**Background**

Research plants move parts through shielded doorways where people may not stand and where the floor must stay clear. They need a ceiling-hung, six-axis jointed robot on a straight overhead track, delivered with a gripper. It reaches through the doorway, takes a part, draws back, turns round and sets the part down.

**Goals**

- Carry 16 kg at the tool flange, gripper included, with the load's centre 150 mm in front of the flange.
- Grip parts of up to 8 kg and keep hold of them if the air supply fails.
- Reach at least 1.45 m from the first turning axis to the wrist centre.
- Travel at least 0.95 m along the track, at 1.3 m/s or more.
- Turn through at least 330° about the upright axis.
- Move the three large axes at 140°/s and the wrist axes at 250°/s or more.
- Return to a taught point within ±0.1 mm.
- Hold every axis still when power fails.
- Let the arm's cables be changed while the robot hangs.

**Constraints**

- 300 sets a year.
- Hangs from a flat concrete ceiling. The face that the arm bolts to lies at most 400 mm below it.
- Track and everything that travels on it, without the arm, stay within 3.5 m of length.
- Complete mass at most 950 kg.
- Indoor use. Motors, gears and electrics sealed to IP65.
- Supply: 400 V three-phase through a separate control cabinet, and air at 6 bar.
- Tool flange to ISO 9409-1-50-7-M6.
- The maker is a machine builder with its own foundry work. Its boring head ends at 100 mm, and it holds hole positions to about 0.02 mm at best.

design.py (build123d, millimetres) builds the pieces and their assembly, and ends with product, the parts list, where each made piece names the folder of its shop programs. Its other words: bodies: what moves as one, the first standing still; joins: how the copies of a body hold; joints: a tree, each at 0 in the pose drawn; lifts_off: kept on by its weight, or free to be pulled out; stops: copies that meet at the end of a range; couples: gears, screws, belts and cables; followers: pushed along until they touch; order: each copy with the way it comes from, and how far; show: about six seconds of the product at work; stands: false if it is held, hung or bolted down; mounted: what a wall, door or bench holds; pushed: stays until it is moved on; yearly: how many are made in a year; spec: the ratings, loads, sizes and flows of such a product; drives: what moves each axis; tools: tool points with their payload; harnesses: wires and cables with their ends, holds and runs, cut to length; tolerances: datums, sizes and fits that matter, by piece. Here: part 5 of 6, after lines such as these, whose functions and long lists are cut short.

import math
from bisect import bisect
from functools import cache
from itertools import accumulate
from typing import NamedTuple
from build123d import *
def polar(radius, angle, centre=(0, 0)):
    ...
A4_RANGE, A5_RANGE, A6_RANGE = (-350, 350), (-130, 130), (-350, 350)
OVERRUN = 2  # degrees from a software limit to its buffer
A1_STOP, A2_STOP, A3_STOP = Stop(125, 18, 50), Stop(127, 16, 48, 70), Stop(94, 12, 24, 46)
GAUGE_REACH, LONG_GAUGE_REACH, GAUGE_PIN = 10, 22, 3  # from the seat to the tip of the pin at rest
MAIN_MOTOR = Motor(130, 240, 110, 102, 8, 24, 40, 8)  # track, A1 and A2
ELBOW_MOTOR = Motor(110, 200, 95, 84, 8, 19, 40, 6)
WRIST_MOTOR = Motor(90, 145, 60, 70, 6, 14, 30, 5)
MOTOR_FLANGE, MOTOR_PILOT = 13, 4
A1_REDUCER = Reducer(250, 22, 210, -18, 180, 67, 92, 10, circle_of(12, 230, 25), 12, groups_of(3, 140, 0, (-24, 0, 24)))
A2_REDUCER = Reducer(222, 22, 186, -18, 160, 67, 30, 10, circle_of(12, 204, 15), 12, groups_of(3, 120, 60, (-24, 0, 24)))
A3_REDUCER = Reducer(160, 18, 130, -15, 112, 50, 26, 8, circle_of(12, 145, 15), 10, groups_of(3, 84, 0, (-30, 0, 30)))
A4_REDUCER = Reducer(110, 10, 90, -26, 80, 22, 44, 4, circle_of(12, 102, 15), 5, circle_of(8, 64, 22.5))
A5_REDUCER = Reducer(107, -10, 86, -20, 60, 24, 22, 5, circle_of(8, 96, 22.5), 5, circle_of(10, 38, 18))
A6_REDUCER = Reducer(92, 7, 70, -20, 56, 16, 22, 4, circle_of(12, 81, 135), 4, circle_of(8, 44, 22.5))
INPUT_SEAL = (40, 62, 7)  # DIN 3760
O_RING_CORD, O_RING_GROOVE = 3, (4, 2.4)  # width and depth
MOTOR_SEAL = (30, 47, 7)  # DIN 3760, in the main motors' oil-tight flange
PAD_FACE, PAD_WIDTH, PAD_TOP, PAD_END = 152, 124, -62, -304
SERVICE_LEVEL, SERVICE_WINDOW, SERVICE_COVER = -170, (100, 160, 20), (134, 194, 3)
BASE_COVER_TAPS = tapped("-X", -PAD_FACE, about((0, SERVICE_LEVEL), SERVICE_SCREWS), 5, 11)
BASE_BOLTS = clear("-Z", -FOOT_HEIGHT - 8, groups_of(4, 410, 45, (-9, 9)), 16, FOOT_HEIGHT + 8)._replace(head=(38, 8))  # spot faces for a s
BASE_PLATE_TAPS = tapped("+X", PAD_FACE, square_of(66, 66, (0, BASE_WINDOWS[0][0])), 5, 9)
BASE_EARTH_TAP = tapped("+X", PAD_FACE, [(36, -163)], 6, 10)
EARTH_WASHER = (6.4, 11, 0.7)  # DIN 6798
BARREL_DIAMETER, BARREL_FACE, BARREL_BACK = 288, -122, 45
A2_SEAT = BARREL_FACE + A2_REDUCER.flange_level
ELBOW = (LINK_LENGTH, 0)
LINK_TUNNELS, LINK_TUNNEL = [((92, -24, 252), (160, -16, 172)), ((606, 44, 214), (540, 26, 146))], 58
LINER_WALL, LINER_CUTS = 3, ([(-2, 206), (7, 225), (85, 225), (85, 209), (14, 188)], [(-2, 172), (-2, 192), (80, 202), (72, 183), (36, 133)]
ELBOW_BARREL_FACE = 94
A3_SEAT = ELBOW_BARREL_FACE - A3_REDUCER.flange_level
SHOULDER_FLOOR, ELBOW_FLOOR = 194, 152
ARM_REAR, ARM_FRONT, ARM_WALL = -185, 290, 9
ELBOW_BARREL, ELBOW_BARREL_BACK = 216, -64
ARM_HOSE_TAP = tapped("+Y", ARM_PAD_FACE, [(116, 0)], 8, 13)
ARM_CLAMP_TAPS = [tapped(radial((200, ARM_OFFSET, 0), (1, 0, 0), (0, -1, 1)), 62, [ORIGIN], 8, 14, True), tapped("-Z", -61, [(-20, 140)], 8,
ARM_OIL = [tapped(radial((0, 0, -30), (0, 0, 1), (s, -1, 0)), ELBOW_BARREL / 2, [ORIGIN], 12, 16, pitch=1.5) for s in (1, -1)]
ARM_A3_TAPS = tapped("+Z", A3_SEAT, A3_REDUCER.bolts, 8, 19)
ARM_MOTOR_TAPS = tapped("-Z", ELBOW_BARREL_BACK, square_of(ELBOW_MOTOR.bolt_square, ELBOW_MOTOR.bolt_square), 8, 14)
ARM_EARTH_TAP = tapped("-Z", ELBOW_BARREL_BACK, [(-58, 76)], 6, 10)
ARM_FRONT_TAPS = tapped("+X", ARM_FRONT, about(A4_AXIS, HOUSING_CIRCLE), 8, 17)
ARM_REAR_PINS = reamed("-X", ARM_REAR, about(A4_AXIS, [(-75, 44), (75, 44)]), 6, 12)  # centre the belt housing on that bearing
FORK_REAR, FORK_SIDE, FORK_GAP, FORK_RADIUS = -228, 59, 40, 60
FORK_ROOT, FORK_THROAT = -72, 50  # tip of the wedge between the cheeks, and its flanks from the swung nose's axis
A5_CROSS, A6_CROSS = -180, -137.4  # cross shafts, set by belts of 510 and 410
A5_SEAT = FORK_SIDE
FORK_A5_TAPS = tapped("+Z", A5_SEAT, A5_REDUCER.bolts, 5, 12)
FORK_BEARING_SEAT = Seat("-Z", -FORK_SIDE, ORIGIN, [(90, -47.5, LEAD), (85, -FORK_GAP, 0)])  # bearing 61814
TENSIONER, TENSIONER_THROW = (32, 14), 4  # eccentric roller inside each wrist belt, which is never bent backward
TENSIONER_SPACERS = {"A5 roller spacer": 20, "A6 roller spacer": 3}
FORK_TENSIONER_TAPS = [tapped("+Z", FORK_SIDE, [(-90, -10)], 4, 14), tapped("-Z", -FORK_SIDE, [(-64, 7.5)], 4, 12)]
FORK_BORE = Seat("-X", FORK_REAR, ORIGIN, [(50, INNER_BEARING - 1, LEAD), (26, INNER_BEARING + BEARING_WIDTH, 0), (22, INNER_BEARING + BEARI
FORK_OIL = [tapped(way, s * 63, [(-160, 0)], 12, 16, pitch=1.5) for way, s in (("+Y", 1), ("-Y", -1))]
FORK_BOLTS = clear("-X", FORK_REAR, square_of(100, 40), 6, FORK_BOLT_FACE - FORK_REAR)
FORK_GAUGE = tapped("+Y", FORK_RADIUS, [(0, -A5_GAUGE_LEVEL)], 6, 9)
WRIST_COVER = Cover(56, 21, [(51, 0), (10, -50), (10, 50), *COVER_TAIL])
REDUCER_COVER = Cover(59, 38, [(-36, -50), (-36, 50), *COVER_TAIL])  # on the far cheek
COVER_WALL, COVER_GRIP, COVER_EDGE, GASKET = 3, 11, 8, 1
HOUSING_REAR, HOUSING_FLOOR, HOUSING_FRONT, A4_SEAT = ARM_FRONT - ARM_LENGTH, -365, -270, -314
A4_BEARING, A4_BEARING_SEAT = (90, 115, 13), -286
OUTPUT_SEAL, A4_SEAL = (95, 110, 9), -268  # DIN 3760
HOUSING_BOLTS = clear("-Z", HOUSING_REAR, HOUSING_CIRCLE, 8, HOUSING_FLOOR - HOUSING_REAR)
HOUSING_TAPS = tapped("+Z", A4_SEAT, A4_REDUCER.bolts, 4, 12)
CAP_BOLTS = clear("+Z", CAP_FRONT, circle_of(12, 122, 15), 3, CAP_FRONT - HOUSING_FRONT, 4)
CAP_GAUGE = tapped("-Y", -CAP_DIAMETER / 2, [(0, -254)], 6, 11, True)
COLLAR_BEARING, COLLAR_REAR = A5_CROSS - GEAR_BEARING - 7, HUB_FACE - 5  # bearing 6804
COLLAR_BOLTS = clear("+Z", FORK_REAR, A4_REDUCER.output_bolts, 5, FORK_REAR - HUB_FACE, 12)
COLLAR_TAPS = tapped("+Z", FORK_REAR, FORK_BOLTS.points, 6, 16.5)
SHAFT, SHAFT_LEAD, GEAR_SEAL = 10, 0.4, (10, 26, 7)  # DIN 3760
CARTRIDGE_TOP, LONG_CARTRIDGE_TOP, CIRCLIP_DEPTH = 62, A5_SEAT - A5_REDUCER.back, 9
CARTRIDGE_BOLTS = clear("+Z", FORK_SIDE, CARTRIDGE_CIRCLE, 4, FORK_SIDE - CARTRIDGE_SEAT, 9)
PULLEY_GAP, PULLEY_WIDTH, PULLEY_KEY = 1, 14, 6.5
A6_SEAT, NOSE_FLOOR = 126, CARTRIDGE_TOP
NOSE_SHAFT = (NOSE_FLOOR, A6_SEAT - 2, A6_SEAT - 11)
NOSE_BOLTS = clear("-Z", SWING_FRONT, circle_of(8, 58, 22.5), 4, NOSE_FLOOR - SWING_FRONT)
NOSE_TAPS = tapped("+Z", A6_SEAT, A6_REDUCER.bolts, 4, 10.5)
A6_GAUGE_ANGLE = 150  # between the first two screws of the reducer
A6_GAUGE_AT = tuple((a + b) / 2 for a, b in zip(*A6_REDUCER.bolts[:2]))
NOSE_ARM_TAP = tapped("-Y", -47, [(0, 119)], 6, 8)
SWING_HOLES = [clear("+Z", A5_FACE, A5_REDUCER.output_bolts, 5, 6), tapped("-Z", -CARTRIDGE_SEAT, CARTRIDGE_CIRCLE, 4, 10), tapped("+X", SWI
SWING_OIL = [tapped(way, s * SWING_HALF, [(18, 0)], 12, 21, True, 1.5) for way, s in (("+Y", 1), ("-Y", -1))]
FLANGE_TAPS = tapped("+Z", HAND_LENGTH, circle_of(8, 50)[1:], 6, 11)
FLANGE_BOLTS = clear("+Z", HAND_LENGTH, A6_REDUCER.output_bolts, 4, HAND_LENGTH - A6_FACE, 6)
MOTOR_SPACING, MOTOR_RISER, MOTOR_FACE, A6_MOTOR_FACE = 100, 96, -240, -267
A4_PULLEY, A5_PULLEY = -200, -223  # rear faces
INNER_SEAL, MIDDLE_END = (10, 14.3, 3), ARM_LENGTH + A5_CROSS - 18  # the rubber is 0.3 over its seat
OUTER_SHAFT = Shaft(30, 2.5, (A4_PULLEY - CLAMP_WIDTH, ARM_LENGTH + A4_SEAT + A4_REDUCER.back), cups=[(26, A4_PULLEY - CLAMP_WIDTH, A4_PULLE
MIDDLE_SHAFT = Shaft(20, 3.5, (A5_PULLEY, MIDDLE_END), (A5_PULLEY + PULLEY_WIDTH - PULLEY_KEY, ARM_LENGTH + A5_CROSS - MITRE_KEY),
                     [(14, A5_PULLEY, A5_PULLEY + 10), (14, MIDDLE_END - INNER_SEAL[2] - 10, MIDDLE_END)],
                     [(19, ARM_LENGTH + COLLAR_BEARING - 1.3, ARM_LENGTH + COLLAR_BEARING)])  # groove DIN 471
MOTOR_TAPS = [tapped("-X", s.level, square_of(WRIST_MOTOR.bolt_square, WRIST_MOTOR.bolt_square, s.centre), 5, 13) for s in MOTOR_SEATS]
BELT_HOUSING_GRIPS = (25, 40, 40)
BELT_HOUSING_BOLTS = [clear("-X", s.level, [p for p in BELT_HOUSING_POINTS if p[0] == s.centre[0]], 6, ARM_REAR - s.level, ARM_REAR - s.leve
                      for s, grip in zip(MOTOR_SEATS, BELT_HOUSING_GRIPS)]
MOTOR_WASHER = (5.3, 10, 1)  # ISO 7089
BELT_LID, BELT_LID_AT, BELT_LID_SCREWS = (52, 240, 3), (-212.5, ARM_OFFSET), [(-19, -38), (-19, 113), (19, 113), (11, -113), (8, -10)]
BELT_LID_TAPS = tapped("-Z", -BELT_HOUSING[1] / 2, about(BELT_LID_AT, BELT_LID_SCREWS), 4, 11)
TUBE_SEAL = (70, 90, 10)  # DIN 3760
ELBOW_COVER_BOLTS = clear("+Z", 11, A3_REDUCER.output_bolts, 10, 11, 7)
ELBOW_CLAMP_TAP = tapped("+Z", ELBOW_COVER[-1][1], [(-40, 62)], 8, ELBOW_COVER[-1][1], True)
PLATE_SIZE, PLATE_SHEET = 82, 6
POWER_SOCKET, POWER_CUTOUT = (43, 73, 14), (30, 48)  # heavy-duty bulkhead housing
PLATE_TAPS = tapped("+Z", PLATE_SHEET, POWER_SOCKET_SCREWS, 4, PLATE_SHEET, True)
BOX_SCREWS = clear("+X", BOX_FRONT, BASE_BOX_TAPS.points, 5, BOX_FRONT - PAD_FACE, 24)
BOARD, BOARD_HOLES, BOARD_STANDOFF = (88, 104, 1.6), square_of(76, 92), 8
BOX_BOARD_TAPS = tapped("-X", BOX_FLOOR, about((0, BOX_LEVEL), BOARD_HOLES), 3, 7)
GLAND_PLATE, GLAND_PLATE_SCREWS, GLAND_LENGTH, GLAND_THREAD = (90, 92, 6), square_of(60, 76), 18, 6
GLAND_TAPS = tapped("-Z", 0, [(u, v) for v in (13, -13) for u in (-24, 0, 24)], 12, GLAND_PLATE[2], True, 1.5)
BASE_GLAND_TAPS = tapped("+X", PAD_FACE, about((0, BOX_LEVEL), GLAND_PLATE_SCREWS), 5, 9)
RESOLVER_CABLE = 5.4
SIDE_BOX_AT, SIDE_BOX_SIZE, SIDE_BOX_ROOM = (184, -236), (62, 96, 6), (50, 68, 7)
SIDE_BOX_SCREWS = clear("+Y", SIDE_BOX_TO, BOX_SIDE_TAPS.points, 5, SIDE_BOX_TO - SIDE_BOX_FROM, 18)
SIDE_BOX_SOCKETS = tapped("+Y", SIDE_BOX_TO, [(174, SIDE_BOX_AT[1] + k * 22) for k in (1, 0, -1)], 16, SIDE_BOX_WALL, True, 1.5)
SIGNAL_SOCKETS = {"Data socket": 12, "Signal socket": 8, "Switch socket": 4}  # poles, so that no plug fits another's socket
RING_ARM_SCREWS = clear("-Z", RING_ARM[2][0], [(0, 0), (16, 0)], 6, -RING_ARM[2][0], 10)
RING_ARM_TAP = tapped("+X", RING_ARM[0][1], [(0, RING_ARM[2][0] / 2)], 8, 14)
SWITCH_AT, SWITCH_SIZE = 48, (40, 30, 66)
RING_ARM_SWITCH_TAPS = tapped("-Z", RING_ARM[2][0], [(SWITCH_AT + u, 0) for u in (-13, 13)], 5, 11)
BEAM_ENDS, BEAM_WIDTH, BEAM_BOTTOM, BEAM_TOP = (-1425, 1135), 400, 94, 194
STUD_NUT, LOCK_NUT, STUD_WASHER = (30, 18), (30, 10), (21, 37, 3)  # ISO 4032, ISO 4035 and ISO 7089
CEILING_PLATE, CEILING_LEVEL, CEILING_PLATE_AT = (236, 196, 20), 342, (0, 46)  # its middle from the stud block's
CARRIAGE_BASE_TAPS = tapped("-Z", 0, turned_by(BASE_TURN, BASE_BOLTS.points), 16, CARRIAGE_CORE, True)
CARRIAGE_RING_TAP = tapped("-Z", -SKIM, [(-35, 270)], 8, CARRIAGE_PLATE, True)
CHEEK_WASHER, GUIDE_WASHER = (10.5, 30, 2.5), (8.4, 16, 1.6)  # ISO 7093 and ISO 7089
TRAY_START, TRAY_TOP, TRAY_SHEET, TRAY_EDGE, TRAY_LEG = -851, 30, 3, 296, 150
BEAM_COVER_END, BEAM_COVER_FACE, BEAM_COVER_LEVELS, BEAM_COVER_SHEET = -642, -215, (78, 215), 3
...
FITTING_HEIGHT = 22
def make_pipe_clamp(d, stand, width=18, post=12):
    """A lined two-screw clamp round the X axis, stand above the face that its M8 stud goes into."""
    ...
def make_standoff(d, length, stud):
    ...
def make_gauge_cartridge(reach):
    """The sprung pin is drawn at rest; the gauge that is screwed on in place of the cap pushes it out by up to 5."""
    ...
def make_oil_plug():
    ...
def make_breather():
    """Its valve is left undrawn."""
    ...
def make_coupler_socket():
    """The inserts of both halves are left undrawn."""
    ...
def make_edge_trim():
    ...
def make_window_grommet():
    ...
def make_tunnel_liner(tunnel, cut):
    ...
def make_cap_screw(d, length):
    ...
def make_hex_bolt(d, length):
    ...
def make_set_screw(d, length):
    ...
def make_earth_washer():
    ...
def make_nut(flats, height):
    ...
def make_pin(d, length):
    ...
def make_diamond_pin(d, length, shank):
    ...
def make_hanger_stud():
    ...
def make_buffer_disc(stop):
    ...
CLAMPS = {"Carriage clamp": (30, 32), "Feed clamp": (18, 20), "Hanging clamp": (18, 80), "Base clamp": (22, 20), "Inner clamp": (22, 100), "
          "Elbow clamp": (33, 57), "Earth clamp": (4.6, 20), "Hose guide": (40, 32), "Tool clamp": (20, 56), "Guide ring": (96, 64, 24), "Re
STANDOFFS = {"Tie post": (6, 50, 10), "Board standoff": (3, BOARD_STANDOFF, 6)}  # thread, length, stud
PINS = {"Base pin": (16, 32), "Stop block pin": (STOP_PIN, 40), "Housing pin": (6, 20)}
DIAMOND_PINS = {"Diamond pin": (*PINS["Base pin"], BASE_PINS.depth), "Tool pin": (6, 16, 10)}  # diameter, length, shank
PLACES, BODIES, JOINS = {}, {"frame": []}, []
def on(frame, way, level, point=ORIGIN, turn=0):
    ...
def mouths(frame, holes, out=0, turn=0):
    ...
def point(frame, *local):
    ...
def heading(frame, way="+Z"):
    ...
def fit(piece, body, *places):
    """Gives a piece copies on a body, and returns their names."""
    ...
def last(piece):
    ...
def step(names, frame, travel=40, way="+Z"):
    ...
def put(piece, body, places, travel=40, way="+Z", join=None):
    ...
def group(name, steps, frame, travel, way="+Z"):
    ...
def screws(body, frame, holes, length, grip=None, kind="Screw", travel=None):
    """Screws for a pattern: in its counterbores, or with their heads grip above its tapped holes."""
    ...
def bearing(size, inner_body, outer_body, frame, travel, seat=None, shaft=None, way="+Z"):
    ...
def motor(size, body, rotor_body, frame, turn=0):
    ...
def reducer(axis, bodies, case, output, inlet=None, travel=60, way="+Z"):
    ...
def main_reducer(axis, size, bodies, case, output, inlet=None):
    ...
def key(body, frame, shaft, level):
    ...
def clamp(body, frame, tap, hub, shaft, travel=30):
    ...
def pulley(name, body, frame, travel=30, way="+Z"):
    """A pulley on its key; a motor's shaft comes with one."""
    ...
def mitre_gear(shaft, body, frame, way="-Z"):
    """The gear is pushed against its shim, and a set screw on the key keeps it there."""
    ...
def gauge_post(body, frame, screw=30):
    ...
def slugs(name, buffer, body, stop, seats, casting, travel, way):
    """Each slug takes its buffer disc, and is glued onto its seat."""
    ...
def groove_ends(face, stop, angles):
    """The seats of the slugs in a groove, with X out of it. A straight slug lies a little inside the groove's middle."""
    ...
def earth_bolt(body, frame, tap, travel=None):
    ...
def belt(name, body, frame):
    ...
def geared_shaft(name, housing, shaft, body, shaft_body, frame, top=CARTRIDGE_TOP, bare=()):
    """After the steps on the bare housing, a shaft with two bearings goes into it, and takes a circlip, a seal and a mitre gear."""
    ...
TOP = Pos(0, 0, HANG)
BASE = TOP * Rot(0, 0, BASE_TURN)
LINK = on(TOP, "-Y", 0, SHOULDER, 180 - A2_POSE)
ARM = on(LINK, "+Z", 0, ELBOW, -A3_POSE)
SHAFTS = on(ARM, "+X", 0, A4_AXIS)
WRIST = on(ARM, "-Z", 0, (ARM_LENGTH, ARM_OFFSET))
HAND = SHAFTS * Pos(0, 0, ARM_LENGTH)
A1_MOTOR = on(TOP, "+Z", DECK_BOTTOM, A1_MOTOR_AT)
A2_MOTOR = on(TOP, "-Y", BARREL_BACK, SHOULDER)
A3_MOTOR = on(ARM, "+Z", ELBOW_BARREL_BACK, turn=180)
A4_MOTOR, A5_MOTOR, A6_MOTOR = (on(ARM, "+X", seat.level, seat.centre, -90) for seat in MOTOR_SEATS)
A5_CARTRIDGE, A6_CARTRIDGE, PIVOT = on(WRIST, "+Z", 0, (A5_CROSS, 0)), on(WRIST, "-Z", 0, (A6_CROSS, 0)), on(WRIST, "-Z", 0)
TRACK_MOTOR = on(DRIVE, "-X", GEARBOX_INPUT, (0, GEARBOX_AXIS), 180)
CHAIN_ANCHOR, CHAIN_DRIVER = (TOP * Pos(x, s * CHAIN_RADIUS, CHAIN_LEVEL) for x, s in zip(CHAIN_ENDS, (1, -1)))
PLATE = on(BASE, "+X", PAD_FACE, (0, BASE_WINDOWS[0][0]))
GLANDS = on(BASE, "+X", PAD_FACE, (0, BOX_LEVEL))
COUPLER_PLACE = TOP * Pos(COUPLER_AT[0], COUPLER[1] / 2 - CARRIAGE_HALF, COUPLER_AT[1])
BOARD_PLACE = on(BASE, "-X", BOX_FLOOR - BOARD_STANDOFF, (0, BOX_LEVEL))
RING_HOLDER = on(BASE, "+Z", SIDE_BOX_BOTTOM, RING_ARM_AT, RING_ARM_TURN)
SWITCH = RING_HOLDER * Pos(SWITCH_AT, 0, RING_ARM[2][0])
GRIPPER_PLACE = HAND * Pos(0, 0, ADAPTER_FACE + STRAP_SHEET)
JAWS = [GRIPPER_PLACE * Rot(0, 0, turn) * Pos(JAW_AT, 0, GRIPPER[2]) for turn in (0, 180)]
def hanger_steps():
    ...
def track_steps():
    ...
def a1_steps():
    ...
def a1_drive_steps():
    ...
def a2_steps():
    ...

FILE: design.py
def arm_steps():
    a, case = "arm", ARM * Pos(0, 0, A3_SEAT)
    return [put("Arm", a, ARM), *slugs("Elbow slug", "Elbow buffer", a, A3_STOP, groove_ends(on(ARM, "+Z", ELBOW_BARREL_FACE), A3_STOP, A3_SLUGS), "Arm-1", 30, "+X"),
            *main_reducer("A3", A3_REDUCER, (a, "link", "A3 rotor"), case, on(LINK, "+Z", A3_SEAT, ELBOW), case * Rot(0, 0, 180)),
            screws(a, ARM, ARM_A3_TAPS, 35, A3_REDUCER.flange_level),
            put("Input seal", a, A3_MOTOR * Pos(0, 0, 7), way="-Z", join=("Arm-1", "press")),
            motor("Elbow", a, "A3 rotor", A3_MOTOR), screws(a, ARM, ARM_MOTOR_TAPS, 25, MOTOR_FLANGE),
            *[put("Oil plug", a, mouths(ARM, holes, -1)) for holes in ARM_OIL], *earth_bolt(a, ARM, ARM_EARTH_TAP),
            put("Arm clamp", a, mouths(ARM, ARM_CLAMP_TAPS[0], -1, 55)), put("Arm clamp", a, mouths(ARM, ARM_CLAMP_TAPS[1], -2)), put("Hose guide", a, mouths(ARM, ARM_HOSE_TAP))]


def shaft_steps():
    """The A4 reducer and bearing, the collar and the three nested shafts."""
    a, f, m = "arm", "fork", "middle shaft"
    a4, front = HAND * Pos(0, 0, A4_SEAT), on(SHAFTS, "-Z", MIDDLE_END)
    outer = [reducer("A4", (a, f, "outer shaft"), a4, a4), put("Outer shaft", "outer shaft", SHAFTS, way="-Z"),
             clamp("outer shaft", a4, A4_INPUT_TAP, "A4 reducer input-1", "Outer shaft-1"),
             put("Needle bearing HK2010", "outer shaft", SHAFTS * Pos(0, 0, OUTER_SHAFT.ends[0]), way="-Z", join=("Outer shaft-1", "press"))]
    middle = [put("Middle shaft", m, SHAFTS),
              put("Steady bush", m, SHAFTS * Pos(0, 0, sum(MIDDLE_SHAFT.ends) / 2), 360, join=("Middle shaft-1", "press")),  # keeps the inner shaft from whirling
              *[put("Needle bearing HK1010", m, at, way="-Z", join=("Middle shaft-1", "press")) for at in (SHAFTS * Pos(0, 0, A5_PULLEY), front * Pos(0, 0, INNER_SEAL[2]))],
              put("Inner seal", m, front, way="-Z", join=("Middle shaft-1", "press")), put("Shaft circlip", m, on(HAND, "-Z", COLLAR_BEARING), way="-Z")]
    hub = [put("Wrist hub", f, HAND), bearing("A4", f, a, HAND * Pos(0, 0, A4_BEARING_SEAT), 40, "Wrist housing-1", "Wrist hub-1"), put("Seal ring", f, HAND, join=("Wrist hub-1", "press"))]
    cap = [put("Bearing cap", a, HAND), put("A4 seal", a, on(HAND, "-Z", A4_SEAL + OUTPUT_SEAL[2]), way="-Z", join=("Bearing cap-1", "press"))]
    collar = [put("Wrist collar", f, HAND), bearing("6804", m, f, HAND * Pos(0, 0, COLLAR_BEARING), 20, "Wrist collar-1", "Middle shaft-1"), *group("middle shaft", middle, HAND, 110, "-Z"),
              put("Middle seal", f, HAND * Pos(0, 0, COLLAR_REAR), 650, "-Z", ("Wrist collar-1", "press")), *mitre_gear(MIDDLE_SHAFT.d, m, on(HAND, "-Z", A5_CROSS))]
    inner = [put("Inner shaft", "inner shaft", SHAFTS), *mitre_gear(SHAFT, "inner shaft", HAND * Pos(0, 0, A6_CROSS), "+Z")]
    return [bearing("6806", "outer shaft", a, SHAFTS * Pos(0, 0, ARM_REAR), 20, "Arm-1", "Outer shaft-1", "-Z"),
            put("Wrist housing", a, HAND), screws(a, ARM, ARM_FRONT_TAPS, 30, HOUSING_BOLTS.depth),
            *group("A4 reducer", outer, HAND, 620), screws(a, HAND, HOUSING_TAPS, 20, A4_REDUCER.flange_level, travel=60),
            *group("wrist hub", hub, HAND, 40), *group("bearing cap", cap, HAND, 40), screws(a, HAND, CAP_BOLTS, 25, travel=35),
            *group("collar", collar, HAND, 700), screws(f, HAND, COLLAR_BOLTS, 60, travel=80), put("Gauge cartridge", a, mouths(HAND, CAP_GAUGE)),
            *group("inner shaft", inner, HAND, 720)]

def wrist_steps():
    f, s = "fork", "swing"
    flanks = [on(WRIST * Rot(0, 0, side * (A5_RANGE[1] + OVERRUN)), "-Y" if side > 0 else "+Y", side * FORK_THROAT, (112, 0)) for side in (1, -1)]
    fork = [put("Fork", f, WRIST), bearing("6000", "inner shaft", f, on(WRIST, "-X", FORK_BORE.steps[1][1]), 150, "Fork-1", "Inner shaft-1"),
            *[put("Wrist buffer", f, at, 20, join=("Fork-1", "glue")) for at in flanks], *[put("Oil plug", f, mouths(WRIST, holes, -2)) for holes in FORK_OIL]]
    steps = [*group("fork", fork, HAND, 150), screws(f, HAND, COLLAR_TAPS, 35, FORK_BOLTS.depth),
             *geared_shaft("A5 cartridge", "Long cartridge", "Long cross shaft", f, "A5 cross shaft", A5_CARTRIDGE, LONG_CARTRIDGE_TOP), screws(f, A5_CARTRIDGE, CARTRIDGE_BOLTS, 20),
             *geared_shaft("A6 cartridge", "Bearing cartridge", "Cross shaft", f, "A6 cross shaft", A6_CARTRIDGE), screws(f, A6_CARTRIDGE, CARTRIDGE_BOLTS, 20)]
    a5, a6 = on(WRIST, "-Z", A5_SEAT), HAND * Pos(0, 0, A6_SEAT)
    # The pivot's cartridge lies on its flange while this bearing is pressed on by its inner ring; a sleeve on the outer ring pushes both into the fork
    support = bearing("61814", s, f, on(WRIST, "-Z", FORK_BEARING_SEAT.steps[0][1]), 30, "Fork-1", "Bearing cartridge-2", "-Z")
    steps += [put("Swing body", s, WRIST, 120, "+X"), reducer("A5", (f, s, "A5 input"), a5, a5, way="-Z"), screws(f, WRIST, FORK_A5_TAPS, 20, -A5_REDUCER.flange_level),
              screws(s, a5, output_taps(A5_REDUCER), 12, SWING_HOLES[0].depth),
              *geared_shaft("pivot cartridge", "Bearing cartridge", "Cross shaft", s, "pivot shaft", PIVOT, bare=[support]), screws(s, PIVOT, CARTRIDGE_BOLTS, 20),
              *geared_shaft("nose", "Swing nose", "Nose shaft", s, "nose shaft", HAND), screws(s, WRIST, SWING_HOLES[2], 20, NOSE_BOLTS.depth, travel=100),
              *[put("Oil plug", s, mouths(WRIST, holes)) for holes in SWING_OIL], put("Long gauge cartridge", f, mouths(WRIST, FORK_GAUGE, -0.7)),
              key("nose shaft", HAND, SHAFT, NOSE_SHAFT[2]), reducer("A6", (s, "flange", "nose shaft"), a6, a6),
              screws(s, HAND, NOSE_TAPS._replace(points=NOSE_TAPS.points[2:]), 16, A6_REDUCER.flange_level),
              *gauge_post(s, on(a6, "+Z", A6_REDUCER.flange_level, A6_GAUGE_AT, A6_GAUGE_ANGLE - 90), 35),
              put("Tool flange", "flange", HAND), screws("flange", HAND, FLANGE_BOLTS, 16)]
    far, near = (Pos(0, 0, top + PULLEY_GAP) for top in (LONG_CARTRIDGE_TOP, CARTRIDGE_TOP))
    steps += [*pulley("Cross pulley", "A5 cross shaft", A5_CARTRIDGE * far), *pulley("Wrist pulley", "A5 input", WRIST * far), belt("A5 belt", f, A5_CARTRIDGE * far),
              *pulley("Cross pulley", "A6 cross shaft", A6_CARTRIDGE * near), *pulley("Pivot pulley", "pivot shaft", PIVOT * near), belt("A6 belt", f, A6_CARTRIDGE * near)]
    for tap, (spacer, rise), screw in zip(FORK_TENSIONER_TAPS, TENSIONER_SPACERS.items(), (40, 20)):
        steps += [put(spacer, f, mouths(WRIST, tap)), put("Belt tensioner", f, mouths(WRIST, tap, rise)), screws(f, WRIST, tap, screw, rise + TENSIONER[1] - 6)]
    for side, gasket, name, size in ((WRIST, "Reducer gasket", "Reducer cover", REDUCER_COVER), (PIVOT, "Cover gasket", "Wrist cover", WRIST_COVER)):
        cover = side * Pos(0, 0, FORK_SIDE + GASKET)
        steps += [put(gasket, f, side * Pos(0, 0, FORK_SIDE)), put(name, f, cover), screws(f, cover, cover_screws(size), 20, travel=50)]
    return steps


def wrist_motor_screws(taps):
    return [put("Motor washer", "arm", mouths(ARM, taps, MOTOR_FLANGE), 200), screws("arm", ARM, taps, 25, MOTOR_FLANGE + MOTOR_WASHER[2], travel=200)]


def wrist_drive_steps():
    a, hub = "arm", SHAFTS * Pos(0, 0, A4_PULLEY)
    steps = [put("A4 shaft pulley", "outer shaft", hub, 60, "-Z"), clamp("outer shaft", hub, A4_PULLEY_TAP, "A4 shaft pulley-1", "Outer shaft-1"),
             *pulley("A5 shaft pulley", "middle shaft", SHAFTS * Pos(0, 0, A5_PULLEY), 40, "-Z"),
             put("Housing pin", a, mouths(ARM, ARM_REAR_PINS, -ARM_REAR_PINS.depth), join=("Arm-1", "press"))]
    housing = [put("Belt housing", a, ARM, 90, "-X"), *[screws(a, ARM, holes, grip + 10, travel=100) for holes, grip in zip(BELT_HOUSING_BOLTS, BELT_HOUSING_GRIPS)]]
    for axis, frame, taps, turn in (("A4", A4_MOTOR, MOTOR_TAPS[0], 90), ("A5", A5_MOTOR, MOTOR_TAPS[1], -90)):
        wheel = frame * Pos(0, 0, A5_PULLEY - MOTOR_FACE)
        steps.append(belt("Motor belt", a, wheel * Rot(0, 0, turn)))
        drive = [motor("Wrist", a, f"{axis} rotor", frame), *pulley("Motor pulley", f"{axis} rotor", wheel)]
        housing += [*group(f"{axis} drive", drive, frame, 70, "-Z"), *wrist_motor_screws(taps)]
    drive = [motor("Wrist", a, "inner shaft", A6_MOTOR, 90), put("Coupling", "inner shaft", SHAFTS), clamp("inner shaft", SHAFTS, COUPLING_TAPS[0], "Coupling-1", "Wrist motor rotor-3")]
    return [*steps, *housing, *group("A6 drive", drive, A6_MOTOR, 70, "-Z"), *wrist_motor_screws(MOTOR_TAPS[2]),
            clamp("inner shaft", SHAFTS, COUPLING_TAPS[1], "Coupling-1", "Inner shaft-1", 70),
            put("Belt lid", a, on(ARM, "+Z", BELT_LID_TAPS.level - BELT_LID[2], BELT_LID_AT), way="-Z"), screws(a, ARM, BELT_LID_TAPS, 12, BELT_LID[2])]


def box_steps():
    c = "carriage"
    box = [put("Board box", c, BASE), put("Board standoff", c, mouths(BASE, BOX_BOARD_TAPS), 70), put("Resolver board", c, BOARD_PLACE, 70),
           screws(c, BASE, BOX_BOARD_TAPS, 6, BOARD_STANDOFF + BOARD[2]),
           put("Connector box", c, BASE, way="+Y"), screws(c, BASE, SIDE_BOX_SCREWS, 50), *[put(name, c, at) for name, at in zip(SIGNAL_SOCKETS, mouths(BASE, SIDE_BOX_SOCKETS))]]
    glands = [put("Gland plate", c, GLANDS), put("Cable gland", c, mouths(GLANDS, GLAND_TAPS))]
    return [*group("gland plate", glands, GLANDS, 40), screws(c, BASE, BASE_GLAND_TAPS, 12, GLAND_PLATE[2]),
            put("Connector plate", c, PLATE), screws(c, BASE, BASE_PLATE_TAPS, 12, PLATE_SHEET),
            put("Power socket", c, PLATE * Pos(0, 0, PLATE_SHEET)), screws(c, PLATE, PLATE_TAPS, 10, 5),
            *earth_bolt(c, BASE, BASE_EARTH_TAP), put("Service cover", c, on(BASE, "-X", -PAD_FACE, (0, SERVICE_LEVEL))), screws(c, BASE, BASE_COVER_TAPS, 12, SERVICE_COVER[2]),
            *group("board box", box, BASE, 40, "+X"), screws(c, BASE, BOX_SCREWS, 50),
            put("Ring arm", c, RING_HOLDER, 80, "+X"), screws(c, RING_HOLDER, RING_ARM_SCREWS, 25, travel=50),
            put("Range switch", c, SWITCH, way="+X"), screws(c, RING_HOLDER, RING_ARM_SWITCH_TAPS, 16, 7), put("Guide ring", c, mouths(RING_HOLDER, RING_ARM_TAP))]


def coupler_steps():
    c, lugs = "carriage", COUPLER_TAPS[1]
    return [put("Rear ring", c, mouths(TOP, CARRIAGE_RING_TAP), 15), put("Coupler hood", c, COUPLER_PLACE * Pos(0, 0, lugs.level)), screws(c, COUPLER_PLACE, lugs, 20, lugs.depth, travel=60)]


def tool_steps():
    t = "flange"
    union = [{"put": fit("Union spindle", t, HAND) + fit("Union ring", "swing", HAND)}, put("Tool pin", t, mouths(HAND, ADAPTER_PIN, -DIAMOND_PINS["Tool pin"][2], 90), join=("Union spindle-1", "press"))]
    steps = [*group("feed-through", union, HAND, 80), screws(t, HAND, FLANGE_TAPS, 20, ADAPTER_BOLTS.depth), screws("swing", HAND, NOSE_ARM_TAP, 16, TORQUE_ARM[2] - 2),
             put("Tool clamp", "swing", mouths(HAND, TORQUE_ARM_TAP, turn=-48), 15), *[put("Air elbow", "swing", mouths(HAND, port, turn=238)) for port in UNION_INLETS[:4]],
             *[put("Air fitting", t, mouths(HAND, port)) for port in UNION_OUTLETS[:4]], put("Tool strap", t, HAND * Pos(0, 0, ADAPTER_FACE)),
             step(fit("Gripper body", t, GRIPPER_PLACE) + fit("Gripper jaw", "jaw", JAWS[0]) + fit("Gripper jaw", "other jaw", JAWS[1]), HAND),
             screws(t, HAND, ADAPTER_TAPS, 30, STRAP_SHEET + 12)]
    for body, jaw in zip(("jaw", "other jaw"), JAWS):
        root = jaw * Pos(0, 0, JAW[2] / 2)
        face, tip = FINGER_OUTLINE[-1]
        finger = [put("Finger", body, root), put("Finger pad", body, on(root, "-X", face, (0, tip - FINGER_PAD[1] / 2)), join=(last("Finger"), "glue"))]
        steps += [*group(f"{body} finger", finger, root, 40), screws(body, jaw, JAW_TAPS, 16, FINGER_OUTLINE[2][1])]
    return steps + [put("Fitting block", t, HAND, way="-Z"), screws(t, HAND, BLOCK_TAPS, 16, STRAP_SHEET),
                    *[put("Air fitting", t, mouths(HAND, holes), 12) for holes in (BLOCK_OUTLETS, BLOCK_SPARES)],
                    put("Air elbow", t, mouths(HAND, BLOCK_INLETS, turn=180), 12), put("Air elbow", t, mouths(GRIPPER_PLACE, GRIPPER_PORTS, turn=215)),
                    put("Sensor box", t, HAND, way="-Z"), screws(t, HAND, BLOCK_BOX_TAPS, 20, 13, travel=45)]


def robot_steps():
    """The robot is built, wired and tried on the bench, with the mouth of its base open."""
    cover = on(LINK, "+Z", ELBOW_FLOOR, ELBOW)
    return [*a1_steps(), *a2_steps(), *group("arm", arm_steps(), ARM, 60, "-Z"),
            put("Elbow cover", "link", cover), screws("link", cover, ELBOW_COVER_BOLTS, 45, kind="Painted screw"), put("Elbow clamp", "link", mouths(cover, ELBOW_CLAMP_TAP, turn=40)),
            *shaft_steps(), *wrist_steps(), *wrist_drive_steps(), *box_steps(), *a1_drive_steps()]


def base_bolt_steps():
    """Each pair of bolts comes in from its own side, over the column's disc."""
    names = screws("carriage", BASE, BASE_BOLTS, 50, kind="Bolt")["put"]
    return [{"put": names[k:k + 2], "path": [[0, 0, -70], [round(2 * v) for v in (*CARRIAGE_BASE_TAPS.points[k], 0)]]} for k in range(0, len(names), 2)]


HANGER_STEPS, LOWER_NUTS = hanger_steps()
ORDER = [*HANGER_STEPS, *group("track", track_steps(), TOP, 100, "-Z"), *LOWER_NUTS,
         *group("robot", robot_steps(), TOP, 100, "-Z"), *base_bolt_steps(), *coupler_steps(), *tool_steps()]

# ---------------------------------------------------------------- wiring
# The cabinet is left out; its cables end open at the fixed end of the energy chain.
# 400 V, from one servo drive for each motor: track, A1 and A2 6 A on 1 mm2, A3 3.4 A and A4 to A6 1.7 A on 0.75 mm2, all screened.
# 24 V, 0.8 A at most, from one brake output for each motor, on two more cores of its cable. The brakes close without current.
# 24 V, 0.3 A, in the data cable to J8 of the resolver board, which fuses it and makes 3.3 V; RS-485 in the same cable.
# The chain set ends at the base's sockets and at the coupler, so the robot comes off the carriage with its own cable set in it.
# Every earth core lies on the leading earth contact of its heavy-duty plug, which also bonds hood and housing.
# The arm is earthed by its four motors, and a wire in the hose package bonds the link arm to it.
# The cable set is changed in one piece, with its gland plate and connector plate; its motor plugs pass every opening one by one.
# Resolvers and winding thermistors, in four screened pairs: A1 to A6 on J1 to J6 through the hollow A1 reducer, the track's on J7.
# Above the reducer these cables and those of A1 and A2 lie in a coil in the base, which winds up and opens as A1 turns.
# Range switch: J9, its two channels passed on to the cabinet's safety input. The cabinet watches the work sector of A1 by the resolver,
# and proves the axis's mastering each time a trip post passes the switch.
# Jaw switches: 24 V sensor cable to the sensor box.
# The stop buttons are on the cabinet and its pendant; they cut the drives and the brake outputs.
# Air, 6 bar, from valves at the cabinet: two lines to the gripper and two spare. They and the sensor cable cross A6 in the rotary feed-through.

DATA_NETS = ["+24V", "GND", "BUS_A", "BUS_B", "RANGE_A", "RANGE_B"]
SWITCH_NETS = ["+24V", "RANGE_B", "GND", "RANGE_A"]
TOOL_NETS = ["TOOL_24V", "JAWS_OPEN", "TOOL_0V", "JAWS_SHUT"]
RESOLVER_LINES = ["COS_P", "COS_N", "SIN_P", "SIN_N"]
CORE_COLOURS = ["brown", "white", "blue", "black", "grey", "pink", "violet", "orange"]
MOTORS = {"A1": (MAIN_MOTOR, A1_MOTOR, "Main motor case-3", 6), "A2": (MAIN_MOTOR, A2_MOTOR, "Main motor case-2", 6), "A3": (ELBOW_MOTOR, A3_MOTOR, "Elbow motor case-1", 3.4),
          "A4": (WRIST_MOTOR, A4_MOTOR, "Wrist motor case-1", 1.7), "A5": (WRIST_MOTOR, A5_MOTOR, "Wrist motor case-2", 1.7),
          "A6": (WRIST_MOTOR, A6_MOTOR, "Wrist motor case-3", 1.7), "E1": (MAIN_MOTOR, TRACK_MOTOR, "Main motor case-1", 6)}


def resolver_nets(channel):
    return ["EXC", "GND", *[f"{line}{channel}" for line in RESOLVER_LINES], f"HEAT{channel}", "GND"]


def led(frame, *points):
    return [[round(v) for v in point(frame, *p)] for p in points]


def plug(copy, by, frame, out=0, **more):
    return {"on": copy, "by": by, "at": point(frame, 0, 0, out), "out": heading(frame), **more}


def board_plug(number):
    return {"board": "Resolver board-1", "ref": f"J{number}", "keyed": "numbered, and cut to length"}


def motor_plug(axis, which):
    size, frame, case, _ = MOTORS[axis]
    angled = {} if axis == "A2" else {"exit": heading(frame)}
    return {f"{axis} {which}": plug(case, "M17 6" if which == "power" else "M17 8", frame * motor_sockets(size)[which == "power"].location, keyed="coded inserts", **angled)}


def clamped(name, number=1):
    frame = PLACES[name][number - 1]
    return {"by": f"{name}-{number}", "at": point(frame, 0, 0, CLAMPS[name][1]), "along": heading(frame, "+X")}


def signal_cable(kind, start, end, nets, first_pin=1, amps=0.05):
    return {"kind": f"{kind} robot cable, grey", "from": start, "to": end, "cores": [[net, str(first_pin + k), str(k + 1), CORE_COLOURS[k], amps] for k, net in enumerate(nets)]}


def resolver_cable(start, end, channel):
    return signal_cable("4x2x0.14 screened", start, end, resolver_nets(channel)) | {"d": RESOLVER_CABLE}


def motor_cable(axis, start, first_pin, end=None, last_pin=1):
    """Three phases and the brake on five poles in a row. An earth contact takes two cores, and the coupler has one at each end."""
    amps, end = MOTORS[axis][3], end or f"{axis} power"
    poles = [("U", "brown", amps), ("V", "black", amps), ("W", "grey", amps), ("BRAKE", "red", 0.8), ("BRAKE_0V", "blue", 0.8)]
    cores = [[f"{axis}_{net}", str(first_pin + k), str(last_pin + k), colour, load] for k, (net, colour, load) in enumerate(poles)]
    earth = ["PE2" if name == "coupler" and axis in ARM_AXES[2:] else "PE" for name in (start, end)]
    return {"kind": f"6x{1 if amps > 4 else 0.75} screened robot cable, grey", "from": start, "to": end, "cores": [*cores, ["PE", *earth, "green-yellow", 0]]}


def hose(start, end):
    return {"kind": "PU hose 8x6, blue", "d": 8, "from": start, "to": end}


def air_end(piece, number):
    frame = PLACES[piece][number - 1]
    return plug(f"{piece}-{number}", "fitting", on(frame, "+X", 0, (0, FITTING_HEIGHT - 1)) if piece == "Air elbow" else frame, FITTING_HEIGHT)


def signal_socket(number, inside=False):
    name, poles = list(SIGNAL_SOCKETS.items())[number - 1]
    frame, copy = PLACES[name][0], f"{name}-1"
    return plug(copy, "lead", frame * Rot(180, 0, 0), 8, pitch=1.2) if inside else plug(copy, f"M12 {poles}", frame, 14)


def earth_ring(number, out):
    frame = PLACES["Earth washer"][number - 1]
    return {"on": f"Earth washer-{number}", "by": "ring M6", "at": point(frame, 0, 0, EARTH_WASHER[2]), "out": out, "row": heading(frame)}


ARM_AXES, SOCKETS = ("A3", "A4", "A5", "A6"), ("power", "resolver")
POWER_PLACE = PLACES["Power socket"][0]
CHAIN_LENGTH = round(sum(CHAIN_ENDS) - 2 * CHAIN_BEND + math.pi * CHAIN_RADIUS + CHAIN_END_LENGTH)
RESOLVERS, AIR_LINES = range(1, 7), range(1, 5)
HARNESSES = [
    {"name": "Chain set", "after": "Rear ring-1",
     "ends": {"cabinet": {"by": "open", "at": point(CHAIN_ANCHOR, 90, 0, 0), "out": [-1, 0, 0]},
              "coupler": plug("Coupler socket-1", "lead", on(COUPLER_PLACE, "-X", -COUPLER[0] / 2, (0, COUPLER_ENTRY)), COUPLER_GLAND[1]),
              "feed": plug("Power socket-1", "heavy-duty", POWER_PLACE, POWER_SOCKET[2], row=heading(PLATE, "+Y"), amps=16),
              "earth": earth_ring(4, heading(BASE, (0, 1, 0.5))),
              "data": signal_socket(1), **motor_plug("E1", "power")},
     "holds": {"anchor": {"by": "Chain anchor-1", "at": point(CHAIN_ANCHOR, CHAIN_END_LENGTH / 2, 0, 0), "along": [-1, 0, 0]},
               "driver": {"by": "Chain driver-1", "at": point(CHAIN_DRIVER, CHAIN_END_LENGTH / 2, 0, 0), "along": [-1, 0, 0]},
               "left feed": clamped("Feed clamp", 1), "right feed": clamped("Feed clamp", 2), "hanging": clamped("Hanging clamp")},
     "runs": [["cabinet", 75, "anchor"],
              {"via": ["anchor", CHAIN_LENGTH, "driver"], "chain": True},
              {"via": ["driver", 330, "coupler"], "cover": "ties"},
              ["driver", 450, *led(TOP, (-70, -255, 105), (-120, -300, 152), (-220, -330, 108)), "left feed"],
              ["left feed", 113, "hanging", 490, *led(TOP, (-120, -230, -110), (0, -290, -120), (110, -270, -112)), "feed"],
              {"via": ["driver", 470, *led(TOP, (-20, -260, 110), (90, -305, 135), (150, -335, 70)), "right feed"], "cover": "spiral"},
              ["right feed", 395, *led(TOP, (170, -250, -90), (190, -120, -100), (175, -65, -130)), "earth"],
              ["right feed", 585, *led(TOP, (200, -290, -100), (320, -120, -150), (330, 0, -200)), "data"],
              ["right feed", 745, *led(TOP, (220, -300, -95), (450, -160, -80)), "E1 power"]],
     "wires": [["PE", "cabinet.1", "earth.1", "6 mm2 flex green-yellow"]],
     "cables": [*[motor_cable(axis, "cabinet", 2 + 5 * k, "feed", 1 + 5 * k) for k, axis in enumerate(("A1", "A2"))],
                *[motor_cable(axis, "cabinet", 12 + 5 * k, "coupler", 5 + 5 * k) for k, axis in enumerate(ARM_AXES)], motor_cable("E1", "cabinet", 32),
                signal_cable("6x0.25 screened", "cabinet", "data", DATA_NETS, 37, 0.3), signal_cable("4x0.25", "cabinet", "coupler", TOOL_NETS, 43),
                *[hose("cabinet", "coupler") for _ in AIR_LINES]]},
    {"name": "Cable set", "after": "Power socket-1",
     "ends": {"coupler": plug("Coupler socket-1", "heavy-duty", COUPLER_PLACE, 2 * COUPLER[2] + COUPLER_GLAND[1], drawn="Coupler hood-1", amps=16, after="Coupler hood-1"),
              "inlet": plug("Power socket-1", "lead", POWER_PLACE * Rot(180, 0, 0), 16),
              "link earth": earth_ring(2, heading(LINK, "+X")), "arm earth": earth_ring(3, heading(ARM, (-1, 1, 0))),
              **{f"J{k}": board_plug(k) | {"fitted_in_place": True} for k in RESOLVERS},
              **{f"jacket {k}": {"on": f"Cable gland-{k}", "by": "strip", "at": point(at, 0, 0, -GLAND_THREAD - 2), "along": heading(at)} for k, at in enumerate(PLACES["Cable gland"], 1)},
              **{name: end | ({"after": "@A1 drive"} if axis == "A1" else {}) for axis in ("A1", "A2", *ARM_AXES) for which in SOCKETS for name, end in motor_plug(axis, which).items()},
              "sensors": plug("Union ring-1", "M12 4", mouths(HAND, UNION_INLETS[4])[0], 10, exit=heading(HAND, (-4, -3, -1)), after="Tool clamp-1"),
              **{f"air {k}": air_end("Air elbow", k) | {"after": f"Air elbow-{k}"} for k in AIR_LINES}},
     "holds": {"carriage": clamped("Carriage clamp") | {"after": "Rear ring-1"}, "column": clamped("Column clamp"), "arch": clamped("Arch clamp"),
               "link": {"tie": "Tie post-1", "at": point(LINK, 89, -15, 243), "along": heading(LINK, (4, 0, -3))},
               "elbow": clamped("Elbow clamp"), "arm": clamped("Arm clamp", 1), "arm side": clamped("Arm clamp", 2),
               **{f"gland {k}": {"by": f"Cable gland-{k}", "at": point(at, 0, 0, 10), "along": heading(at)} for k, at in enumerate(PLACES["Cable gland"], 1)},
               "base": clamped("Base clamp"), "inner": clamped("Inner clamp"), "tool": clamped("Tool clamp") | {"after": "Tool clamp-1"}},

     "runs": [{"via": ["coupler", 900, *led(TOP, (190, -276, 270), (40, -285, 255), (-110, -305, 195), (-260, -340, 120)), "carriage"], "cover": "ties"},
              {"via": ["carriage", 2460, *led(TOP, (-310, -300, -130), (-290, -100, -220), (-230, 150, -270), (-35, 275, -275), (240, 290, -290), (375, 70, -300),
                                              (329, -128, -315), (260, -250, -450), (190, -270, -620), (120, -270, -715)), "column"], "cover": "ties"},
              {"via": ["column", 390, *led(TOP, (-110, -275, -715), (-240, -285, -690)), "link"], "cover": "spiral"},
              {"via": ["link", 640, *led(LINK, (160, -16, 182), (350, 0, 166), (530, 24, 160), (585, 38, 192)), "elbow"], "cover": "spiral"},
              ["link earth", 600, *led(LINK, (350, -25, 142), (520, 10, 145), (585, 22, 186)), "elbow"], ["arm side", 115, "arm earth"],
              {"via": ["elbow", 1040, *led(TOP, (-900, -260, -450), (-970, -240, -650), (-1040, -170, -790), (-1130, -130, -620), (-1130, -110, -420)), "arm"], "cover": "spiral"},
              {"via": ["arm", 380, *led(TOP, (-1005, 0, -335), (-985, 80, -385), (-920, 95, -445)), "arm side"], "cover": "spiral"},
              *[["arm side", length, f"{axis} {which}"] for axis, lengths in zip(ARM_AXES, ((270, 240), (365, 380), (365, 355), (370, 370))) for which, length in zip(SOCKETS, lengths)],
              {"via": ["arm side", 1600, *led(TOP, (-735, 130, -480), (-705, 110, -545), (-750, 40, -575), (-850, 0, -555), (-968, 0, -542),
                                              (-1150, 0, -590), (-1280, 20, -750), (-1440, 90, -770), (-1500, 100, -560)), "tool"], "cover": "ties"},
              *[["tool", length, f"air {k}"] for k, length in enumerate((84, 98, 126, 154), 1)], ["tool", 175, *led(HAND, (-35, -100, 150)), "sensors"],
              ["inlet", 330, *led(BASE, (60, -15, -125), (35, -75, -160), (85, -60, -186)), "base"],
              *[{"via": [f"J{k}", 100, f"jacket {k}"], "cover": "twisted"} for k in RESOLVERS],
              *[[f"jacket {k}", 18, f"gland {k}", 300, *led(BASE, (60, -15, -240), (35, -70, -220), (85, -60, -190)), "base"] for k in RESOLVERS],
              ["base", 1130, *led(BASE, *[(*polar(95, a), -186 + a / 2) for a in range(45, 300, 45)], (55, -45, -30), (10, -5, -70), (0, 0, -300), (0, 0, -460)), "inner"],
              *[["inner", 315, *led(TOP, (20, 25, -625), (110, 33, -600)), f"A1 {which}"] for which in SOCKETS],
              *[["inner", 385, *led(TOP, (-30, 30, -625), (-45, 130, -660), (-60, 230, -675)), f"A2 {which}"] for which in SOCKETS],
              {"via": ["inner", 450, *led(TOP, (-60, -5, -625), (-105, -50, -575), (-106, -110, -562), (-110, -180, -520)), "arch"], "cover": "spiral"},
              {"via": ["arch", 385, *led(TOP, (50, -210, -500), (90, -245, -600), (85, -265, -680)), "column"], "cover": "ties"}],
     "wires": [*[[net, f"jacket {k}.{n}", f"J{k}.{n}", f"AWG26 {CORE_COLOURS[n - 1]}", 0.05] for k in RESOLVERS for n, net in enumerate(resolver_nets(k), 1)],
               ["PE", "arm earth.1", "link earth.1", "2.5 mm2 flex green-yellow"]],
     "cables": [*[motor_cable(axis, "inlet", 1 + 5 * k) for k, axis in enumerate(("A1", "A2"))],
                *[motor_cable(axis, "coupler", 5 + 5 * k) for k, axis in enumerate(ARM_AXES)],
                *[resolver_cable(f"jacket {k}", f"A{k} resolver", k) for k in RESOLVERS],
                signal_cable("4x0.25", "coupler", "sensors", TOOL_NETS), *[hose("coupler", f"air {k}") for k in AIR_LINES]]},
    {"name": "Track resolver", "ends": {"box": signal_socket(2), **motor_plug("E1", "resolver")},
     "runs": [["box", 590, *led(TOP, (330, 0, -225), (520, -70, -160)), "E1 resolver"]], "cables": [resolver_cable("box", "E1 resolver", 7)]},
    {"name": "Range switch", "ends": {"box": signal_socket(3), "switch": plug("Range switch-1", "M12 4", on(SWITCH, "+Y", SWITCH_SIZE[1] / 2 + 10, (0, -46)))},
     "runs": [["box", 150, "switch"]], "cables": [signal_cable("4x0.25", "box", "switch", SWITCH_NETS)]},
    *[{"name": f"Socket leads {k}", "after": signal_socket(k)["on"], "ends": {"socket": signal_socket(k, True), "board": board_plug(number)},
       "runs": [{"via": ["socket", 105, *led(BASE, (174, 54, SIDE_BOX_AT[1] + 12 - 6 * k)), "board"], "cover": "twisted"}],
       "wires": [[net, f"socket.{n}", f"board.{n}", f"AWG26 {CORE_COLOURS[n - 1]}", 0.3] for n, net in enumerate(nets, 1)]}
      for k, (number, nets) in enumerate(((8, DATA_NETS), (7, resolver_nets(7)), (9, SWITCH_NETS)), 1)],
    *[{"name": f"Block hose {k}", "ends": {"union": air_end("Air fitting", k), "block": air_end("Air elbow", 9 - k)},
       "runs": [["union", length, *led(HAND, (*polar(140, -20 * k - 8), 192 - 4 * k), (165, -70, AIR_LEVELS[-k])), "block"]], "cables": [hose("union", "block")]}
      for k, length in enumerate((285, 220, 275, 335), 1)],
    *[{"name": f"Gripper hose {k}", "ends": {"block": air_end("Air fitting", 4 + k), "gripper": air_end("Air elbow", 8 + k)},
       "runs": [["block", 395 + 10 * k, *led(HAND, (190, -105, 190 + 14 * k), (40, -90, 235 + 12 * k)), "gripper"]], "cables": [hose("block", "gripper")]}
      for k in (1, 2)],
    {"name": "Beam earth", "ends": {"cabinet": {"by": "open", "at": point(PLACES["Earth washer"][0], 180, 0, 20), "out": [-1, 0, 0]}, "beam": earth_ring(1, [1, 0, 0])},
     "holds": {"clamp": clamped("Earth clamp")}, "runs": [["cabinet", 71, "clamp"], ["clamp", 104, "beam"]], "wires": [["PE", "cabinet.1", "beam.1", "6 mm2 flex green-yellow"]]},
    {"name": "Jaw lead", "ends": {"gripper": plug("Gripper body-1", "lead", on(GRIPPER_PLACE, "+X", GRIPPER[0] / 2, (20, 28)), pitch=1.2),
                                  "box": plug("Sensor box-1", "M12 4", on(HAND, "-X", SENSOR_BOX[0][0] - 10, (11, 78)), exit=heading(HAND, (0, 1, 1)))},
     "runs": [["gripper", 255, *led(HAND, (130, 45, 225), (155, 60, 150)), "box"]], "cables": [signal_cable("4x0.25", "gripper", "box", TOOL_NETS)]},
    {"name": "Sensor lead", "ends": {"union": plug("Union spindle-1", "M12 4", mouths(HAND, UNION_OUTLETS[4])[0], 10),
                                     "box": plug("Sensor box-1", "M12 4", on(HAND, "-X", SENSOR_BOX[0][0] - 10, (-11, 78)), exit=heading(HAND, "-Y"))},
     "runs": [["union", 400, *led(HAND, (0, -150, 195), (140, -130, 140)), "box"]], "cables": [signal_cable("4x0.25", "union", "box", TOOL_NETS)]},
]


def copies(piece, shape):
    return [place * shape for place in PLACES[piece]]


if __name__ == "__main__":
    assembly = Compound(children=[
        *copies("Ceiling plate", make_ceiling_plate()),  # Ceiling plate
        *copies("Jack lug", make_jack_lug()),  # Jack lug
        *copies("Anchor bolt", make_hex_bolt(16, CEILING_PLATE[2])),  # Anchor bolt
        *copies("Stud block", make_stud_block()),  # Stud block
        *copies("Screw M12x35", make_cap_screw(12, 35)),  # Screw M12x35
        *copies("Bolt M10x40", make_hex_bolt(10, 40)),  # Bolt M10x40
        *copies("Hanger stud", make_hanger_stud()),  # Hanger stud
        *copies("Nut M20", make_nut(*STUD_NUT)),  # Nut M20
        *copies("Lock nut M20", make_nut(*LOCK_NUT)),  # Lock nut M20
        *copies("Washer M20", sleeve(*STUD_WASHER[:2], 0, STUD_WASHER[2])),  # Washer M20
        *copies("Washer M8", sleeve(*GUIDE_WASHER[:2], 0, GUIDE_WASHER[2])),  # Washer M8
        *copies("Cheek washer", sleeve(*CHEEK_WASHER[:2], 0, CHEEK_WASHER[2])),  # Cheek washer
        *copies("Beam", make_beam()),  # Beam
        *copies("End plate", make_end_plate()),  # End plate
        *copies("Rail strip", make_rail_strip()),  # Rail strip
        *copies("Rack strip", make_rack_strip()),  # Rack strip
        *copies("Buffer post", make_buffer_post()),  # Buffer post
        *copies("Track buffer", make_track_buffer()),  # Track buffer
        *copies("Lock ring", make_lock_ring()),  # Lock ring
        *copies("Hanger bar", make_hanger_bar()),  # Hanger bar
        *copies("Rail", make_rail()),  # Rail
        *copies("Screw M8x25", make_cap_screw(8, 25)),  # Screw M8x25
        *copies("Runner block", make_runner_block()),  # Runner block
        *copies("Rack", make_rack()),  # Rack
        *copies("Screw M8x50", make_cap_screw(8, 50)),  # Screw M8x50
        *copies("Chain tray", make_chain_tray()),  # Chain tray
        *copies("Anchor tray", make_anchor_tray()),  # Anchor tray
        *copies("Screw M6x16", make_cap_screw(6, 16)),  # Screw M6x16
        *copies("Tray spacer", sleeve(9, 20, 0, BEAM_BOTTOM - TRAY_TOP)),  # Tray spacer
        *copies("Loop tray", make_loop_tray()),  # Loop tray
        *copies("Bolt M8x80", make_hex_bolt(8, 80)),  # Bolt M8x80
        *copies("Earth washer", make_earth_washer()),  # Earth washer
        *copies("Bolt M6x12", make_hex_bolt(6, 12)),  # Bolt M6x12
        *copies("Earth clamp", make_pipe_clamp(*CLAMPS["Earth clamp"])),  # Earth clamp
        *copies("Chain guide", make_chain_guide()),  # Chain guide
        *copies("Anchor guide", make_anchor_guide()),  # Anchor guide
        *copies("Bolt M8x16", make_hex_bolt(8, 16)),  # Bolt M8x16
        *copies("Cover spacer", sleeve(6.4, 20, 0, BEAM_COVER_LEVELS[1] - BEAM_COVER_SHEET - BEAM_TOP)),  # Cover spacer
        *copies("Beam cover", make_beam_cover()),  # Beam cover
        *copies("Screw M6x35", make_cap_screw(6, 35)),  # Screw M6x35
        *copies("Chain anchor", make_chain_anchor()),  # Chain anchor
        *copies("Energy chain", make_energy_chain()),  # Energy chain
        *copies("Carriage plate", make_carriage_plate()),  # Carriage plate
        *copies("Buffer striker", make_buffer_striker()),  # Buffer striker
        *copies("Screw M10x25", make_cap_screw(10, 25)),  # Screw M10x25
        *copies("Runner pad", make_runner_pad()),  # Runner pad
        *copies("Long gauge cartridge", make_gauge_cartridge(LONG_GAUGE_REACH)),  # Long gauge cartridge
        *copies("Screw M10x45", make_cap_screw(10, 45)),  # Screw M10x45
        *copies("Carriage cheek", make_carriage_cheek()),  # Carriage cheek
        *copies("Bolt M10x30", make_hex_bolt(10, 30)),  # Bolt M10x30
        *copies("Cheek hatch", make_cheek_hatch()),  # Cheek hatch
        *copies("Edge trim", make_edge_trim()),  # Edge trim
        *copies("Chain driver", make_chain_driver()),  # Chain driver
        *copies("Screw M6x25", make_cap_screw(6, 25)),  # Screw M6x25
        *copies("Carriage clamp", make_pipe_clamp(*CLAMPS["Carriage clamp"])),  # Carriage clamp
        *copies("Feed clamp", make_pipe_clamp(*CLAMPS["Feed clamp"])),  # Feed clamp
        *copies("Hanging clamp", make_pipe_clamp(*CLAMPS["Hanging clamp"])),  # Hanging clamp
        *copies("Coupler socket", make_coupler_socket()),  # Coupler socket
        *copies("Screw M6x20", make_cap_screw(6, 20)),  # Screw M6x20
        *copies("Gearbox case", make_gearbox_case()),  # Gearbox case
        *copies("Gearbox output", make_gearbox_output()),  # Gearbox output
        *copies("Gearbox input", make_gearbox_input()),  # Gearbox input
        *copies("Track pinion", make_track_pinion()),  # Track pinion
        *copies("Set screw M6x10", make_set_screw(6, 10)),  # Set screw M6x10
        *copies("Screw M8x30", make_cap_screw(8, 30)),  # Screw M8x30
        *copies("Bolt M10x50", make_hex_bolt(10, 50)),  # Bolt M10x50
        *copies("Main motor case", make_motor_case(MAIN_MOTOR)),  # Main motor case
        *copies("Main motor stator", make_motor_stator(MAIN_MOTOR)),  # Main motor stator
        *copies("Main motor brake", make_motor_brake(MAIN_MOTOR)),  # Main motor brake
        *copies("Main motor resolver", make_motor_resolver(MAIN_MOTOR)),  # Main motor resolver
        *copies("Main motor seal", make_shaft_seal(*MOTOR_SEAL)),  # Main motor seal
        *copies("Main motor rotor", make_motor_rotor(MAIN_MOTOR)),  # Main motor rotor
        *copies("Column", make_column()),  # Column
        *copies("Cable tube", make_cable_tube()),  # Cable tube
        *copies("Inner clamp", make_pipe_clamp(*CLAMPS["Inner clamp"])),  # Inner clamp
        *copies("A1 reducer case", make_reducer_case(A1_REDUCER, o_ring=True)),  # A1 reducer case
        *copies("A1 reducer output", make_reducer_output(A1_REDUCER, hollow=True)),  # A1 reducer output
        *copies("A1 reducer input", make_centre_gear()),  # A1 reducer input
        *copies("A1 O ring", make_o_ring(A1_REDUCER.body - O_RING_GROOVE[1])),  # A1 O ring
        *copies("Screw M10x40", make_cap_screw(10, 40)),  # Screw M10x40
        *copies("Stop block pin", make_pin(*PINS["Stop block pin"])),  # Stop block pin
        *copies("Cam ring", make_cam_ring()),  # Cam ring
        *copies("Trip post", make_trip_post()),  # Trip post
        *copies("Screw M5x12", make_cap_screw(5, 12)),  # Screw M5x12
        *copies("Stop buffer", make_buffer_disc(A1_STOP)),  # Stop buffer
        *copies("Stop block", make_stop_block()),  # Stop block
        *copies("Screw M10x65", make_cap_screw(10, 65)),  # Screw M10x65
        *copies("Stop ring", make_stop_ring()),  # Stop ring
        *copies("Base", make_base()),  # Base
        *copies("Base slug", make_base_slug()),  # Base slug
        *copies("Service cover", make_service_cover()),  # Service cover
        *copies("Breather", make_breather()),  # Breather
        *copies("Tube seal", make_shaft_seal(*TUBE_SEAL)),  # Tube seal
        *copies("Oil plug", make_oil_plug()),  # Oil plug
        *copies("Base clamp", make_pipe_clamp(*CLAMPS["Base clamp"])),  # Base clamp
        *copies("Base pin", make_pin(*PINS["Base pin"])),  # Base pin
        *copies("Diamond pin", make_diamond_pin(*DIAMOND_PINS["Diamond pin"])),  # Diamond pin
        *copies("Screw M12x40", make_cap_screw(12, 40)),  # Screw M12x40
        *copies("Shoulder slug", make_shoulder_slug()),  # Shoulder slug
        *copies("Shoulder buffer", make_buffer_disc(A2_STOP)),  # Shoulder buffer
        *copies("Gauge post", make_gauge_post()),  # Gauge post
        *copies("Gauge cartridge", make_gauge_cartridge(GAUGE_REACH)),  # Gauge cartridge
        *copies("Screw M4x30", make_cap_screw(4, 30)),  # Screw M4x30
        *copies("A2 reducer case", make_reducer_case(A2_REDUCER, o_ring=True)),  # A2 reducer case
        *copies("A2 reducer output", make_reducer_output(A2_REDUCER)),  # A2 reducer output
        *copies("A2 reducer input", make_input_gear(A2_REDUCER, MAIN_MOTOR, BARREL_BACK - A2_SEAT)),  # A2 reducer input
        *copies("A2 O ring", make_o_ring(A2_REDUCER.body - O_RING_GROOVE[1])),  # A2 O ring
        *copies("Input seal", make_shaft_seal(*INPUT_SEAL)),  # Input seal
        *copies("Link arm", make_link_arm()),  # Link arm
        *copies("Shoulder liner", make_tunnel_liner(LINK_TUNNELS[0], LINER_CUTS[0])),  # Shoulder liner
        *copies("Elbow liner", make_tunnel_liner(LINK_TUNNELS[1], LINER_CUTS[1])),  # Elbow liner
        *copies("Shoulder cover", make_shoulder_cover()),  # Shoulder cover
        *copies("Painted screw M12x50", make_cap_screw(12, 50)),  # Painted screw M12x50
        *copies("Tie post", make_standoff(*STANDOFFS["Tie post"])),  # Tie post
        *copies("Bolt M6x8", make_hex_bolt(6, 8)),  # Bolt M6x8
        *copies("Cable stay", make_cable_stay()),  # Cable stay
        *copies("Column clamp", make_pipe_clamp(*CLAMPS["Column clamp"])),  # Column clamp
        *copies("Window grommet", make_window_grommet()),  # Window grommet
        *copies("Arch clamp", make_pipe_clamp(*CLAMPS["Arch clamp"])),  # Arch clamp
        *copies("Arm", make_arm()),  # Arm
        *copies("Elbow slug", make_elbow_slug()),  # Elbow slug
        *copies("Elbow buffer", make_buffer_disc(A3_STOP)),  # Elbow buffer
        *copies("A3 reducer case", make_reducer_case(A3_REDUCER, o_ring=True)),  # A3 reducer case
        *copies("A3 reducer output", make_reducer_output(A3_REDUCER)),  # A3 reducer output
        *copies("A3 reducer input", make_input_gear(A3_REDUCER, ELBOW_MOTOR, A3_SEAT - ELBOW_BARREL_BACK)),  # A3 reducer input
        *copies("A3 O ring", make_o_ring(A3_REDUCER.body - O_RING_GROOVE[1])),  # A3 O ring
        *copies("Screw M8x35", make_cap_screw(8, 35)),  # Screw M8x35
        *copies("Elbow motor case", make_motor_case(ELBOW_MOTOR)),  # Elbow motor case
        *copies("Elbow motor stator", make_motor_stator(ELBOW_MOTOR)),  # Elbow motor stator
        *copies("Elbow motor brake", make_motor_brake(ELBOW_MOTOR)),  # Elbow motor brake
        *copies("Elbow motor resolver", make_motor_resolver(ELBOW_MOTOR)),  # Elbow motor resolver
        *copies("Elbow motor rotor", make_motor_rotor(ELBOW_MOTOR)),  # Elbow motor rotor
        *copies("Arm clamp", make_pipe_clamp(*CLAMPS["Arm clamp"])),  # Arm clamp
        *copies("Hose guide", make_pipe_clamp(*CLAMPS["Hose guide"])),  # Hose guide
        *copies("Elbow cover", make_elbow_cover()),  # Elbow cover
        *copies("Elbow clamp", make_pipe_clamp(*CLAMPS["Elbow clamp"])),  # Elbow clamp
        *copies("Painted screw M10x45", make_cap_screw(10, 45)),  # Painted screw M10x45
        *copies("A4 reducer case", make_reducer_case(A4_REDUCER)),  # A4 reducer case
        *copies("A4 reducer output", make_reducer_output(A4_REDUCER, hollow=True)),  # A4 reducer output
        *copies("A4 reducer input", make_a4_wave_generator()),  # A4 reducer input
        *copies("Outer shaft", make_outer_shaft()),  # Outer shaft
        *copies("Screw M3x12", make_cap_screw(3, 12)),  # Screw M3x12
        *copies("Needle bearing HK2010", make_needle_bearing("HK2010")),  # Needle bearing HK2010
